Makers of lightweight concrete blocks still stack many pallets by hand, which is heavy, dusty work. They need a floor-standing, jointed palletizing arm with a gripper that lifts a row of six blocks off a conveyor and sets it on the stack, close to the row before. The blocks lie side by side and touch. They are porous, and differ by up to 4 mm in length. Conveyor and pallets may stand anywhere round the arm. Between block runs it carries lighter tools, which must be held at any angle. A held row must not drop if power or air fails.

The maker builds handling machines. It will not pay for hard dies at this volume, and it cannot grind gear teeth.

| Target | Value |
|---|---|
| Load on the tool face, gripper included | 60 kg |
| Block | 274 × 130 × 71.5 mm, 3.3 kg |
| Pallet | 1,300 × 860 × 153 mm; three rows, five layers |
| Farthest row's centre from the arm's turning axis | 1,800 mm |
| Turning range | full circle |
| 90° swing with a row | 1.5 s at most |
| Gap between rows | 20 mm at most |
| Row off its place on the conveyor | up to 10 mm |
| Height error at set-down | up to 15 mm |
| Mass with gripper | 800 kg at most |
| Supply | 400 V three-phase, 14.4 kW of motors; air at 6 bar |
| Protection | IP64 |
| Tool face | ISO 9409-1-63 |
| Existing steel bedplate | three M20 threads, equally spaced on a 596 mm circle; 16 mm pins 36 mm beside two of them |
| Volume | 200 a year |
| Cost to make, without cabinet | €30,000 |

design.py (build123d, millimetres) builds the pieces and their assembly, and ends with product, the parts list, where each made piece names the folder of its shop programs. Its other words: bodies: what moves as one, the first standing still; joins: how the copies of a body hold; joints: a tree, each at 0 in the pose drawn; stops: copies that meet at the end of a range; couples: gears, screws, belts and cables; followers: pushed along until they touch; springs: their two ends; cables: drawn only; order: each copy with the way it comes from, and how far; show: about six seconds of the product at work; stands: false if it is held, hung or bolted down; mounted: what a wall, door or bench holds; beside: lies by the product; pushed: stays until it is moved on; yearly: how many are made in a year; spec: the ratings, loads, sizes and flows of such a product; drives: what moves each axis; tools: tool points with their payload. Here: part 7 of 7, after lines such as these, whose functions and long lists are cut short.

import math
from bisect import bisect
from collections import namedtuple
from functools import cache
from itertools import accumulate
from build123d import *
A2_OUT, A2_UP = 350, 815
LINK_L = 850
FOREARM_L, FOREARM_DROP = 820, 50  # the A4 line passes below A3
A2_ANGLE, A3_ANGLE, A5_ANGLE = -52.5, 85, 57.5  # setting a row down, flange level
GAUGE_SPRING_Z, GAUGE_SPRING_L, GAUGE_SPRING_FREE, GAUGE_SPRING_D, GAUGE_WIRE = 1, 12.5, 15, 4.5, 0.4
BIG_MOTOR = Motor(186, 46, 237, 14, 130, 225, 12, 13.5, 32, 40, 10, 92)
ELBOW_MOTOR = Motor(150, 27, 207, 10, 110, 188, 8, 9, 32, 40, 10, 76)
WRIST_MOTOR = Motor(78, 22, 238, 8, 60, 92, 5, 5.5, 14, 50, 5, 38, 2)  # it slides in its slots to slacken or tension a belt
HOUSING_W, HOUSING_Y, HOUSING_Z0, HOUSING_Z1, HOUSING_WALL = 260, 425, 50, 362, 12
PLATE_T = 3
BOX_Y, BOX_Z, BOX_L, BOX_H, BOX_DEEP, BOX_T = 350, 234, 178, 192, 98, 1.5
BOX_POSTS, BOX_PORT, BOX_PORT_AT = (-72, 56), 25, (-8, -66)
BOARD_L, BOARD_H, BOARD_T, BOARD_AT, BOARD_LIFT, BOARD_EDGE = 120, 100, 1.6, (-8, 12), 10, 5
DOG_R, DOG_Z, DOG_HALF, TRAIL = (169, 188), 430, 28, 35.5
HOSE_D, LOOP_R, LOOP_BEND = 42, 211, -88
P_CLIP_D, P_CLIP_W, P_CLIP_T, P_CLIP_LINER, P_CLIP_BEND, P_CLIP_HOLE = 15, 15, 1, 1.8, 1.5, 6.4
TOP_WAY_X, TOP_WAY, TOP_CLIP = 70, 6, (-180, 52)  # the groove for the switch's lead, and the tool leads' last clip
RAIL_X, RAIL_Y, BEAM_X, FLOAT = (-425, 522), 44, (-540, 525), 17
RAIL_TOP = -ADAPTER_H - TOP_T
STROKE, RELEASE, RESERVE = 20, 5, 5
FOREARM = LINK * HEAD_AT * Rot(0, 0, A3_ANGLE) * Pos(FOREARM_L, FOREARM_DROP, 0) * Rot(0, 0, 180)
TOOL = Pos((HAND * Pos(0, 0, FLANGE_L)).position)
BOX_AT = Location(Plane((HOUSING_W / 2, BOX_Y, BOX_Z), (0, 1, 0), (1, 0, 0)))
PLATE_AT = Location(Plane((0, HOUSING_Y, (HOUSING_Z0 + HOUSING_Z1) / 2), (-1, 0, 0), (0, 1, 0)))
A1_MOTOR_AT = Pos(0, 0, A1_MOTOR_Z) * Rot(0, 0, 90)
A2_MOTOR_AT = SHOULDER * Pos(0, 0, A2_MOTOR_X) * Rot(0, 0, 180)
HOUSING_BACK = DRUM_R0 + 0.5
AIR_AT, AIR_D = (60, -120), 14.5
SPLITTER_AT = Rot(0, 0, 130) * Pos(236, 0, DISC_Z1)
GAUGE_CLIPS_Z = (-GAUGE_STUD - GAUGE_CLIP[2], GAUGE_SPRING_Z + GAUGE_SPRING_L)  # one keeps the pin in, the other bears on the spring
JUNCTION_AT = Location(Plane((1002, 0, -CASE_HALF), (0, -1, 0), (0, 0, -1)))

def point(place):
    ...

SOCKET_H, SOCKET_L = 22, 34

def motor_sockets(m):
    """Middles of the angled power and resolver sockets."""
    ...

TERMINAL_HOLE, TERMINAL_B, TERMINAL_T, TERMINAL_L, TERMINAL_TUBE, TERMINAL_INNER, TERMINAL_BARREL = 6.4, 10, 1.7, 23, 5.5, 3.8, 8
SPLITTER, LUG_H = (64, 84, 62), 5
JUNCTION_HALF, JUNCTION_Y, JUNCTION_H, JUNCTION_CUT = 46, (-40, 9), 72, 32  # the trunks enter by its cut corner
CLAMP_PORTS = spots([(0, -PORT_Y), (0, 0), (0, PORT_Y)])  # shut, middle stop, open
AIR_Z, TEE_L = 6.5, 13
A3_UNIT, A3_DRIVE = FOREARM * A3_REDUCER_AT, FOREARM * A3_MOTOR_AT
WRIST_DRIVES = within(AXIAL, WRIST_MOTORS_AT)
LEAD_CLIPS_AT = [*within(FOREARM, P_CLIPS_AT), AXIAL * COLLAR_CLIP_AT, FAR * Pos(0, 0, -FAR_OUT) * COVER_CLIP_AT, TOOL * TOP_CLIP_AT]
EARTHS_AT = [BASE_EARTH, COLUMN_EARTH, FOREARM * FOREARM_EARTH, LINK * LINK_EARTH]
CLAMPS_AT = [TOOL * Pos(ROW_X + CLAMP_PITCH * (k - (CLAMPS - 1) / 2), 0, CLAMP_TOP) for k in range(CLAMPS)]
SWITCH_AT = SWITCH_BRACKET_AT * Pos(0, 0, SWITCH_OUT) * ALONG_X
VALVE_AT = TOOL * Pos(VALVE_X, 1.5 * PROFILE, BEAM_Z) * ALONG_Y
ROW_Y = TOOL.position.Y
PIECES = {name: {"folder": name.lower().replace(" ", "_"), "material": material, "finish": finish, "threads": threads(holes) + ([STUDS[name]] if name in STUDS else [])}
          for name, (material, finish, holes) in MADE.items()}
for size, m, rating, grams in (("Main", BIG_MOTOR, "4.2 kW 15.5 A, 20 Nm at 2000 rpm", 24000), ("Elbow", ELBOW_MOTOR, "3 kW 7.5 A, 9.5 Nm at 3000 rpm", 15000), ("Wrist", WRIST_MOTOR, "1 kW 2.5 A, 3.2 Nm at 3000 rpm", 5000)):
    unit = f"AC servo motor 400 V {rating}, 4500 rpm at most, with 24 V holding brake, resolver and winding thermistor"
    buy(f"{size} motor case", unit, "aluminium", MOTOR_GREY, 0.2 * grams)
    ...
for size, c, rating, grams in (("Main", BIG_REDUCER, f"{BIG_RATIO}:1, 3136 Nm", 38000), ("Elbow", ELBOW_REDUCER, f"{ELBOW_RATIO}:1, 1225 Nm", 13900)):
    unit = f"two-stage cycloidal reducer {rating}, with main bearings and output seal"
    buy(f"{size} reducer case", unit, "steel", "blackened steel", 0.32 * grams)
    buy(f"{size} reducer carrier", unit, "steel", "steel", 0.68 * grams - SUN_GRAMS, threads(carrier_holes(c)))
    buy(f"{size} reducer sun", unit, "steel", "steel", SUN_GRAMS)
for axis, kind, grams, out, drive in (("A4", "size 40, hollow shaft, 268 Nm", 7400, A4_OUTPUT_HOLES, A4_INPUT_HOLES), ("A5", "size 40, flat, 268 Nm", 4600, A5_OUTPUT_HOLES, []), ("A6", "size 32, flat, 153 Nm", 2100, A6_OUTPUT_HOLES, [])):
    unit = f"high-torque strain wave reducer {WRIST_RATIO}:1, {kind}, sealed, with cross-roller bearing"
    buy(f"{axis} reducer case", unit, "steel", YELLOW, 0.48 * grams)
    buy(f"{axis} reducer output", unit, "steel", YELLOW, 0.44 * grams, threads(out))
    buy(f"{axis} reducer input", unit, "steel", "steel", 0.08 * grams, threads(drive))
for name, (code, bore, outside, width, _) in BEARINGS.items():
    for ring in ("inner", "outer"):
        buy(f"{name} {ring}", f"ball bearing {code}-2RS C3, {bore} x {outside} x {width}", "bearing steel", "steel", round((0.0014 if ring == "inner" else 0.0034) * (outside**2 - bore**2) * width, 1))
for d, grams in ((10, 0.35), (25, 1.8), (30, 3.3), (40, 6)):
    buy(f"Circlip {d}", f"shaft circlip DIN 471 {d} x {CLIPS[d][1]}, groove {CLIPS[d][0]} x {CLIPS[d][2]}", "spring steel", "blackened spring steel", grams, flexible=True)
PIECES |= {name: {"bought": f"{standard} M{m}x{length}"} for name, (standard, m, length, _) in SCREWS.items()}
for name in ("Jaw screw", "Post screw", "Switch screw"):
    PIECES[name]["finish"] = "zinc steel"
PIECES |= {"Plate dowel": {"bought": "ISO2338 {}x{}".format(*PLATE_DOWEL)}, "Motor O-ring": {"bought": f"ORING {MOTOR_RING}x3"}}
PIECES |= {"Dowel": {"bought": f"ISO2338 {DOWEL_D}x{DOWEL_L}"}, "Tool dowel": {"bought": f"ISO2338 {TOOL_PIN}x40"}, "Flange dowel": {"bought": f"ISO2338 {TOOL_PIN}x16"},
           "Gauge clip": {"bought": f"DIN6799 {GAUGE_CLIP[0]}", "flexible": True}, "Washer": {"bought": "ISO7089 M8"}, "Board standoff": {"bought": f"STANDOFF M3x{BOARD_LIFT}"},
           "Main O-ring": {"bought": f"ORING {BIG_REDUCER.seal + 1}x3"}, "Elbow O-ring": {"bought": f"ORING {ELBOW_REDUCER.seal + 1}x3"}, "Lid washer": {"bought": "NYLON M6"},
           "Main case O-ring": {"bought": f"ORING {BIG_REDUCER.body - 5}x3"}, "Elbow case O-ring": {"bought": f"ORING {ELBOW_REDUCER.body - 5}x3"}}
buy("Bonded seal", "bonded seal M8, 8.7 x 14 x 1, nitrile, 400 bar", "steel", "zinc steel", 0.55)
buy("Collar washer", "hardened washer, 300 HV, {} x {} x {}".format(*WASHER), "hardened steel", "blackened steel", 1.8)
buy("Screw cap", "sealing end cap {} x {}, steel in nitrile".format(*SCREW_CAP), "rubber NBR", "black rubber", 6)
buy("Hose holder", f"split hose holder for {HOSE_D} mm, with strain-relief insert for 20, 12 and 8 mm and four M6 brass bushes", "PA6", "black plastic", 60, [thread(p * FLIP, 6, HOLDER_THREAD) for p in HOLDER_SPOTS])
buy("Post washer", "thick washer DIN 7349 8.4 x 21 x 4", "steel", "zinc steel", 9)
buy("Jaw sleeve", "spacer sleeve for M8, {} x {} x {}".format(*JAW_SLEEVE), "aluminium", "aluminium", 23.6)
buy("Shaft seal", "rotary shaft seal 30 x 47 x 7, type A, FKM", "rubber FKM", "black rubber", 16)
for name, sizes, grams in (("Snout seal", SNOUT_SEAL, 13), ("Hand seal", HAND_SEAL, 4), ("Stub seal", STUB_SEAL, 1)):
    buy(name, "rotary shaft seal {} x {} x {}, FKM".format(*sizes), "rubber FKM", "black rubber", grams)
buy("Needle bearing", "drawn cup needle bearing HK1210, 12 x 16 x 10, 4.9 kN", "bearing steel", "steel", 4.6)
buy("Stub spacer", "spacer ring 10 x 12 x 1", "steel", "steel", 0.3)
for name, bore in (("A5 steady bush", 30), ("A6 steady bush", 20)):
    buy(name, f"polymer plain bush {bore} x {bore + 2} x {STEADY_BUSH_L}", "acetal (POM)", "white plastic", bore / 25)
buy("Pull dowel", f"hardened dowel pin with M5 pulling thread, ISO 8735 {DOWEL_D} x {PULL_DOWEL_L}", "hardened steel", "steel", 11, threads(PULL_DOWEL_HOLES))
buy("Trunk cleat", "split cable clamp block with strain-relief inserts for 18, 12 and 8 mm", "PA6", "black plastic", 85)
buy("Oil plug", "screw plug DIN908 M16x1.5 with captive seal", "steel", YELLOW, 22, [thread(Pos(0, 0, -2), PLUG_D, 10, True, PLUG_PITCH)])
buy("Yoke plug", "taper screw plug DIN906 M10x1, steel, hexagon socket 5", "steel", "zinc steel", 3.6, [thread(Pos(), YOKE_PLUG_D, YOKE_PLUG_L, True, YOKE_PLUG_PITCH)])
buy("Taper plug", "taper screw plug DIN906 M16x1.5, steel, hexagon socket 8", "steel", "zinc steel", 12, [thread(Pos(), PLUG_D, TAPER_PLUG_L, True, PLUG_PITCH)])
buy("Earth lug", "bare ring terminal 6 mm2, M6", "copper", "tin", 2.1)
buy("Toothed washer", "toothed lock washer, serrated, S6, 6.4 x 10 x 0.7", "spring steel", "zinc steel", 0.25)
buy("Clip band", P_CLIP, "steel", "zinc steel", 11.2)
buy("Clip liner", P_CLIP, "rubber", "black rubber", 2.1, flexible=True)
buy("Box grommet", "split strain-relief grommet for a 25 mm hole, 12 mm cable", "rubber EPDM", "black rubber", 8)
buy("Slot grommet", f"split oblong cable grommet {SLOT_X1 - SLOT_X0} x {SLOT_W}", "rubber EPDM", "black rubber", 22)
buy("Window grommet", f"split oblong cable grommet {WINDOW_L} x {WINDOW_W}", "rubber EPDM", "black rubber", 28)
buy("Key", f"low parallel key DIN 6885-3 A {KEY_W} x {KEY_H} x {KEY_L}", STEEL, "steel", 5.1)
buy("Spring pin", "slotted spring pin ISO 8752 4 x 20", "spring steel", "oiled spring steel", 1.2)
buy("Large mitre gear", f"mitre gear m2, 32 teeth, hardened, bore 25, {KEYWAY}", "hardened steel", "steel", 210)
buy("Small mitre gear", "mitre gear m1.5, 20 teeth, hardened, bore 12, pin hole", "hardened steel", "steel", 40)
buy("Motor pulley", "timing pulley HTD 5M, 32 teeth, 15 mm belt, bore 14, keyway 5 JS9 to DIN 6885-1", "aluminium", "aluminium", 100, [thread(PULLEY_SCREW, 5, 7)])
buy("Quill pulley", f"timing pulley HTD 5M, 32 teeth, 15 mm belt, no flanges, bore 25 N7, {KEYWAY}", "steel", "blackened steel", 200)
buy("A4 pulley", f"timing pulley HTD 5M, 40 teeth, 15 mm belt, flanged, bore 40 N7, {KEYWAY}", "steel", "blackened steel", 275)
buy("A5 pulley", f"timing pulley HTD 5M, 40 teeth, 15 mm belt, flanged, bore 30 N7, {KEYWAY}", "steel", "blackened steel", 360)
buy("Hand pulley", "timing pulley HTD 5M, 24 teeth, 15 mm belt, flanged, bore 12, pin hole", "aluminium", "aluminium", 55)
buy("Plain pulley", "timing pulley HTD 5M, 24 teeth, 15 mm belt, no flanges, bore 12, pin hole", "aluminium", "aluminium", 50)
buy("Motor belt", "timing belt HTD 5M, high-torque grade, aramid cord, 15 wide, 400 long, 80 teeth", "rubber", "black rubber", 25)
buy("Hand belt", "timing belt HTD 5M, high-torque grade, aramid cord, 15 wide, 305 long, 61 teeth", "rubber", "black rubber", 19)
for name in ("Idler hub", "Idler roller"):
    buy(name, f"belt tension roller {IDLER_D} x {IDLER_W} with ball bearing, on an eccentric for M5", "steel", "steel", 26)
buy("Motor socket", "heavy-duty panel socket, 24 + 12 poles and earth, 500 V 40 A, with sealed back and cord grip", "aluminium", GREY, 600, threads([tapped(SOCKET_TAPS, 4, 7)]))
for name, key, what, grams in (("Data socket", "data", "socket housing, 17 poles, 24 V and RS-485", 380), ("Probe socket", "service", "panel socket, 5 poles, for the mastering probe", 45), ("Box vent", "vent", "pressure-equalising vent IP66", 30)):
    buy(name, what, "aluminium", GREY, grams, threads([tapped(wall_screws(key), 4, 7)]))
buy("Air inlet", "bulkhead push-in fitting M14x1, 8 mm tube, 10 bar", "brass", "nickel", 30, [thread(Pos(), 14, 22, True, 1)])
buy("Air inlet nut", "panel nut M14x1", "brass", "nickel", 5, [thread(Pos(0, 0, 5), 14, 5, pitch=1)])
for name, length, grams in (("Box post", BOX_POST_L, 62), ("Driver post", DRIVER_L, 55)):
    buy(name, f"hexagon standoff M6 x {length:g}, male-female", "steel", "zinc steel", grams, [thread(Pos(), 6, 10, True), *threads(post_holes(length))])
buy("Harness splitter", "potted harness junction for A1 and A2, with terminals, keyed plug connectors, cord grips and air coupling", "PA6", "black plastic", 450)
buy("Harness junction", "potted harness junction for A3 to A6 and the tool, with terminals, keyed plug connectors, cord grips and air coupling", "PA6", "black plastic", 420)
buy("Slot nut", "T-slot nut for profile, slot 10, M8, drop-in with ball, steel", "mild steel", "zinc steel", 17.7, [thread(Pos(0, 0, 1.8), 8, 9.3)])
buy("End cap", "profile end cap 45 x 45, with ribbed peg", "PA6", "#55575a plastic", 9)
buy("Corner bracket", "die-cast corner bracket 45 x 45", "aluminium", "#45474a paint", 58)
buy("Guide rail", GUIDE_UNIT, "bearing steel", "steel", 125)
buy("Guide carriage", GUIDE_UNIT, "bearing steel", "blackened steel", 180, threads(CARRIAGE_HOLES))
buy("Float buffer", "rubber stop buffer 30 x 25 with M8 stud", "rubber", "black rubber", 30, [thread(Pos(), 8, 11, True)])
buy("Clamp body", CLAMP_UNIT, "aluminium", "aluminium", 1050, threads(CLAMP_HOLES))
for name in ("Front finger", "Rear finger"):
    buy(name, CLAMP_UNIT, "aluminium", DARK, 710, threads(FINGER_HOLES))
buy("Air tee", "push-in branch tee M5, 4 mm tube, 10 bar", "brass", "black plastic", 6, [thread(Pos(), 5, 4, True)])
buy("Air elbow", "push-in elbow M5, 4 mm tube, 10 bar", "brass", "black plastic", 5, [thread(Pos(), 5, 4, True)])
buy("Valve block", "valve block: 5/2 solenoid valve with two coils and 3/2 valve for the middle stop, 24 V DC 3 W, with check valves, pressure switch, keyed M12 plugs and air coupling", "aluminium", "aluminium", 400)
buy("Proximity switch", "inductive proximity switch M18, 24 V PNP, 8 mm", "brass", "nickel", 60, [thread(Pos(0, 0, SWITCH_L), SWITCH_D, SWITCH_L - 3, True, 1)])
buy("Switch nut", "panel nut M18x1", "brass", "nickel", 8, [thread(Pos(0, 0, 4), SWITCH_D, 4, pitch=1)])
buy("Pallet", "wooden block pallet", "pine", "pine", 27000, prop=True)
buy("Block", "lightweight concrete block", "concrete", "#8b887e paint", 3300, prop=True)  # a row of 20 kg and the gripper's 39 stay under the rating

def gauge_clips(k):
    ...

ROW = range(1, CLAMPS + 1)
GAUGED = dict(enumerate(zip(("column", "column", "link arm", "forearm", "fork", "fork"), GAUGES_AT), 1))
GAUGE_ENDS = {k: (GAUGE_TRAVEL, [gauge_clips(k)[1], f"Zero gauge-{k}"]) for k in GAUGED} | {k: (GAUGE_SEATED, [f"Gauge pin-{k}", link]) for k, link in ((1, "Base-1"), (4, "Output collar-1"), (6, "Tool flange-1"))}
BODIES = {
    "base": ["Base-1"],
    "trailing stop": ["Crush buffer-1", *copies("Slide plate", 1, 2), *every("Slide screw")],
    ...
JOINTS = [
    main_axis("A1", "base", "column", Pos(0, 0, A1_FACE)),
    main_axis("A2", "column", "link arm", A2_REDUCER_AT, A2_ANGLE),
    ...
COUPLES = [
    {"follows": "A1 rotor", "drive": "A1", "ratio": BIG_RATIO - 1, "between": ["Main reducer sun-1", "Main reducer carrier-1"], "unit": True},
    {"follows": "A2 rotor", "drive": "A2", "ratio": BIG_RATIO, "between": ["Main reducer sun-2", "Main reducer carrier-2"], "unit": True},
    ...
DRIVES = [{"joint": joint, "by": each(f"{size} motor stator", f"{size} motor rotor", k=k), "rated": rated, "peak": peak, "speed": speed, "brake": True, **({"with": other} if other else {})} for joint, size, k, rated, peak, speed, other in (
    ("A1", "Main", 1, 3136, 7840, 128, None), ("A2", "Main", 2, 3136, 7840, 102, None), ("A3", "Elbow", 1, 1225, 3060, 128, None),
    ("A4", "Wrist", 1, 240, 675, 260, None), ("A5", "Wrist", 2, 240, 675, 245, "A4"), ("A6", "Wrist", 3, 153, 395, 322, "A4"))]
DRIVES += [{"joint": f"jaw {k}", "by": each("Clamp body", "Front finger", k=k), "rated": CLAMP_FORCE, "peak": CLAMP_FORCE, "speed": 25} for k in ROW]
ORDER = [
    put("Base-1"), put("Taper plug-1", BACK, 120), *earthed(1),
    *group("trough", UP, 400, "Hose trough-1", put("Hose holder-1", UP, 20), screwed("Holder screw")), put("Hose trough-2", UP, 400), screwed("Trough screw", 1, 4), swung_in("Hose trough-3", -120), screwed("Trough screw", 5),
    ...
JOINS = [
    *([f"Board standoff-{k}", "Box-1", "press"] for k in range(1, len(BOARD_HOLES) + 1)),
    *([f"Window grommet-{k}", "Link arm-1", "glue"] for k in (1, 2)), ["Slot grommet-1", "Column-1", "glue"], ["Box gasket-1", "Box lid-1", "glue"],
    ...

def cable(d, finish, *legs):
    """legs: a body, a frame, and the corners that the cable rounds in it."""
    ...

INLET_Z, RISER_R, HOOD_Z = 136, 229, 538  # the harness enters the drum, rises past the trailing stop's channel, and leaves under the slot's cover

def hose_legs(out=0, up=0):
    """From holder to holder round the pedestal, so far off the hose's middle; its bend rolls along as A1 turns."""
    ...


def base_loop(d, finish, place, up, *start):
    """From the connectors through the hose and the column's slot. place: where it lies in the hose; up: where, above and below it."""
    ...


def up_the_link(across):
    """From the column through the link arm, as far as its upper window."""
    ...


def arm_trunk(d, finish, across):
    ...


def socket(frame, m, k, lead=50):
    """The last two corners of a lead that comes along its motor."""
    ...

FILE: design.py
def motor_leads(k, d, finish):
    """k: 0 for power and brake, 1 for the resolver."""
    side, top = 2 * k - 1, SPLITTER[2]
    branch = FOREARM * JUNCTION_AT * Pos(0, JUNCTION_Y[0], 7 + 10 * k)
    return [
        cable(d, finish, ("column", SPLITTER_AT, (14 * side, -20, top), (14 * side, -20, 171 + 20 * k)), ("column", A1_MOTOR_AT * motor_sockets(BIG_MOTOR)[k], (130 - 40 * k, 0, 0), (SOCKET_H / 2, 0, 0))),
        cable(d, finish, ("column", SPLITTER_AT, (14 * side, 20, top), (14 * side, 20, 284 + 56 * k)), ("column", Pos(0, 0, 56 * k), (130, -50, 787)), ("column", *socket(A2_MOTOR_AT, BIG_MOTOR, k, 110))),
        cable(d, finish, ("forearm", branch, (36, 0, 0)), ("forearm", FOREARM * Pos(16 * k, 0, 0), (1080, -55, -62 - 10 * k), (1080, -55, 70 + 18 * k)), ("forearm", *socket(A3_DRIVE, ELBOW_MOTOR, k, 70))),
        *(cable(d - 2, finish, ("forearm", branch, (x, 0, 0), (x, -out, 0)), ("forearm", *socket(at, WRIST_MOTOR, k, 30))) for x, out, at in zip((20, -6, 7), (55, 30, 45), WRIST_DRIVES)),
    ]


COIL_R, COIL_PITCH = 25, 15  # of the tool's twin spiral line, air and signals; a turn draws out to 110 mm


def tool_lead(d, finish, side):
    """From clip to clip, with a spring coil across each wrist axis: A4's gives 850 mm, A5's 280 and A6's 570."""
    def clip(body, k, sense):
        return (body, LEAD_CLIPS_AT[k] * Pos(side * (P_CLIP_D - d - 0.4) / 2, 0, P_CLIP_T + P_CLIP_LINER + P_CLIP_D / 2), (0, -30 * sense, 0), (0, 0, 0), (0, 30 * sense, 0))

    def coil(body, frame, turns):
        return (body, frame, *(Vector(COIL_R * math.sqrt(2), 0, COIL_PITCH * (k + side) / 4).rotate(Axis.Z, 90 * k) for k in range(4 * turns + 1)))

    return cable(d, finish, ("forearm", FOREARM * JUNCTION_AT * Pos(0, -22 + 5 * side, 12), (JUNCTION_HALF, 0, 0), (165 - 5 * side, 0, 0)),
                 ("forearm", FOREARM * Pos(0, 5 * side, 0), (900, -160, -56), (770, -146, -56)), clip("forearm", 0, -1), clip("forearm", 1, -1),
                 coil("forearm", FOREARM * Location(Plane((400, -84, -104), (0, 1, 0), (-1, 0, 0))), 9), clip("wrist", 2, -1),
                 coil("wrist", FOREARM * Location(Plane((155, -48, -140), (0, 0, 1), (-1, 0, 0))), 3), clip("fork", 3, 1),
                 coil("fork", TOOL * Location(Plane((-80, 115, 90), (-1, 0, 0), (0, 0, -1))), 6), clip("flange", 4, -1),
                 ("flange", TOOL * Pos(-5 * side, 0, 0), (-245, 75, -10), (-225, 125, 0)), ("beam", VALVE_AT, (12 * side, 72, 22), (12 * side, 28, 22)))


def earth_lead(body, k, *onward):
    mouth = TERMINAL_L - TERMINAL_B / 2
    return cable(3.6, "#9acd32 plastic", (body, EARTHS_AT[k], (mouth, 0, TERMINAL_TUBE / 2), (mouth + 15, 0, TERMINAL_TUBE / 2)), (body, *onward))


def air_lines(port):
    """From the valve to the first clamp, and on from clamp to clamp."""
    side, tees = port - 1, [at * CLAMP_PORTS[port] * Pos(0, 0, AIR_Z) for at in CLAMPS_AT]
    feed = cable(4, "black plastic", ("beam", VALVE_AT, (12 * side, -26, 22), (12 * side, -50 + 5 * side, 22)), ("beam", tees[0], (200, 96, -19 + 5 * side), (-100 + 8 * side, 96, -10 + 5 * side), (-100 + 8 * side, 0, 0), (-50, 0, 0), (-TEE_L, 0, 0)))
    return [feed, *(cable(4, "black plastic", ("beam", a, (TEE_L, 0, 0), (60, 0, 0)), ("beam", b, (-TEE_L, 0, 0))) for a, b in zip(tees, tees[1:]))]


BOARD_PLUGS, PLUG_TOP = {"resolvers": (BOX_PORT_AT[0], 24), "data": (42, 2), "probe": (42, 44)}, BOARD_LIFT + BOARD_T + 9
# Rails, all from the cabinet, which has the 3 x 32 A breaker and the fuses of the 24 V outputs:
#   motors   6 x three-phase 0 to 400 V from the cabinet's drives, at 1.3 Nm/A: 15.5 A rated and 39 A peak on A1 and A2 (cores of 2.5 mm2),
#            7.5 A and 18 A on A3 (1.5 mm2), 2.5 A and 7 A on A4 to A6 (0.75 mm2);
#            each drive limits its current, and trips on its motor's thermistor, which the resolver board reads
#   brakes   24 V 5 A from the cabinet's safety board; its stop circuit takes off torque and brake supply
#            both by the motor socket, the 20 mm trunk, the splitter (A1, A2), the 18 mm trunk and the junction (A3 to A6) to each power socket
#   earth    in the power trunk to every motor, and by a lead of its own to a bared seat on the base, the column, the link arm and the forearm
#   sensors  24 V and RS-485 by the data socket to the resolver board, fused there at 1 A, which excites the six resolvers and reads them by the 12 mm trunk
#   tool     24 V 0.5 A, three outputs and two inputs, in the power trunk: valve block with its pressure switch, and the float's proximity switch
#   air      6 bar by the 8 mm tube to the valve block, and by three 4 mm lines (shut, middle stop, open) to the six clamps; valve and check valves are there to keep the grip if power or
#            air supply fails, which is still to be tested. A line torn beyond the valve block would empty the clamps, which have no check valves of their own yet
CABLES = [
    cable(HOSE_D, "black plastic", *hose_legs()),
    base_loop(20, "black rubber", (7, 0), 0, (0, HOUSING_Y - 11, INLET_Z), (0, 370, INLET_Z)),
    base_loop(12, "grey plastic", (-9, -6), -18, *(point(BOX_AT * Pos(BOX_PORT_AT[0], y, z)) for y, z in ((BOARD_PLUGS["resolvers"][1], PLUG_TOP), (BOARD_PLUGS["resolvers"][1], 66), (BOX_PORT_AT[1], 66), (BOX_PORT_AT[1], -30))), (-30, BOX_Y - 8, 168)),
    base_loop(8, "blue plastic", (-7, 8), 16, point(PLATE_AT * Pos(*AIR_AT, PLATE_T - 22)), point(PLATE_AT * Pos(*AIR_AT, -70))),
    cable(6, "grey plastic", ("base", BOX_AT, (*BOARD_PLUGS["data"], PLUG_TOP), (*BOARD_PLUGS["data"], 66), (BOX_L / 2 - 7, 2, 66))),
    cable(4, "grey plastic", ("base", BOX_AT, (*BOARD_PLUGS["probe"], PLUG_TOP), (*BOARD_PLUGS["probe"], 82), (42, BOX_H / 2 - 7, 82))),
    earth_lead("base", 0, Pos(), (0, HOUSING_BACK + 3, 210), (30, 350, INLET_Z), (30, HOUSING_Y - 11, INLET_Z)),
    earth_lead("column", 1, SPLITTER_AT, (SPLITTER[0] / 2, 0, TERMINAL_TUBE / 2)),
    earth_lead("forearm", 2, FOREARM * JUNCTION_AT, (18, 28, 6), (18, JUNCTION_Y[1], 6)),
    cable(3.6, "#9acd32 plastic", *up_the_link(21), ("link arm", EARTHS_AT[3] * Pos(TERMINAL_L - TERMINAL_B / 2, 0, TERMINAL_TUBE / 2), (25, 0, 0), (0, 0, 0))),
    arm_trunk(18, "black rubber", 0), arm_trunk(12, "grey plastic", -16), arm_trunk(8, "blue plastic", 14),
    *motor_leads(0, 11, "black rubber"), *motor_leads(1, 8, "grey plastic"),
    tool_lead(6, "black rubber", 1), tool_lead(8, "black plastic", -1), *air_lines(0), *air_lines(1), *air_lines(2),
    cable(4, "black rubber", ("flange", SWITCH_AT, (0, 0, 54), (0, 0, 80)), ("flange", TOOL * Pos(TOP_WAY_X, 0, RAIL_TOP + TOP_WAY / 2), (0, -100, 0), (0, -40, 0), (0, 40, 0), (0, 100, 0)),
          ("beam", VALVE_AT, (-200, -10, 34), (-100, 0, 24), (-38, 0, 24))),
]


def reaching(out, up):
    """A2, A3 and A5 that carry the level flange so far out and up from where it is drawn."""
    x, z = -ROW_Y + out - A2_OUT, FOREARM.position.Z + up - A2_UP
    arm, span = math.hypot(FOREARM_L, FOREARM_DROP), math.hypot(x, z)
    a2 = -math.degrees(math.atan2(z, x) + math.acos((LINK_L**2 + span**2 - arm**2) / (2 * LINK_L * span)))
    a3 = 180 - math.degrees(math.acos((LINK_L**2 + arm**2 - span**2) / (2 * LINK_L * arm)) + math.atan2(FOREARM_DROP, FOREARM_L))
    return {"A2": round(a2 - A2_ANGLE, 3), "A3": round(a3 - A3_ANGLE, 3), "A5": round(A2_ANGLE + A3_ANGLE - a2 - a3, 3)}


product = {
    "name": "Six-axis palletizing arm with block gripper",
    "yearly": 200,
    "pieces": PIECES,
    "bodies": BODIES,
    "joins": JOINS,
    "joints": JOINTS,
    "stops": [{"joint": "float", "at": 0, "between": ["Cross member-1", "Float buffer-1"]}, {"joint": "float", "at": FLOAT, "between": ["Beam-1", "Rail-1"]},
              {"joint": "trailing stop", "at": TRAIL, "between": ["Slide plate-1", "Base-1"]}, {"joint": "trailing stop", "at": -TRAIL, "between": ["Slide plate-2", "Base-1"]},
              *({"joint": f"gauge pin {k}", "at": at, "between": pair} for k in GAUGED for at, pair in ((0, [gauge_clips(k)[0], f"Zero gauge-{k}"]), GAUGE_ENDS[k]))],
    "springs": [{"copy": f"Gauge spring-{k}", "from": [body, point(at * Pos(0, 0, GAUGE_SPRING_Z))], "to": [f"gauge pin {k}", point(at * Pos(0, 0, GAUGE_CLIPS_Z[1]))]} for k, (body, at) in GAUGED.items()],
    "couples": COUPLES,
    "followers": [{"joint": "trailing stop", "between": ["Slide plate-1", "Column-1"], "pushed": True}],
    "drives": DRIVES,
    "tools": [{"on": "Tool flange-1", "at": point(TOOL), "payload_kg": 60}],  # the arm's rating, which the gripper counts toward
    "cables": CABLES,
    "order": ORDER,
    "show": [
        {"move": reaching(0, 120), "seconds": 0.8},
        {"move": {**reaching(-150, 450), "A1": 50, "A4": 12, "A6": 40}, "seconds": 1.2},
        {"move": {**reaching(150, 200), "A1": 100, "A4": 0, "A6": 90}, "seconds": 1.2},
        {"move": {**reaching(0, 120), "A1": 0, "A6": 0}, "seconds": 1.8},
        {"move": reaching(0, 0), "seconds": 0.8},
        {"move": {**reaching(0, -10), "float": 10.1}, "seconds": 0.3},
        {"move": {f"jaw {k}": RELEASE for k in ROW}, "seconds": 0.4},
    ],
    "stands": False,
    "mounted": ["Base-1"],
    "beside": ["Pallet-1"],
    "spec": {"grams": 665000 + 39000, "volts": 400, "watts": 14400, "ip": 64},
}
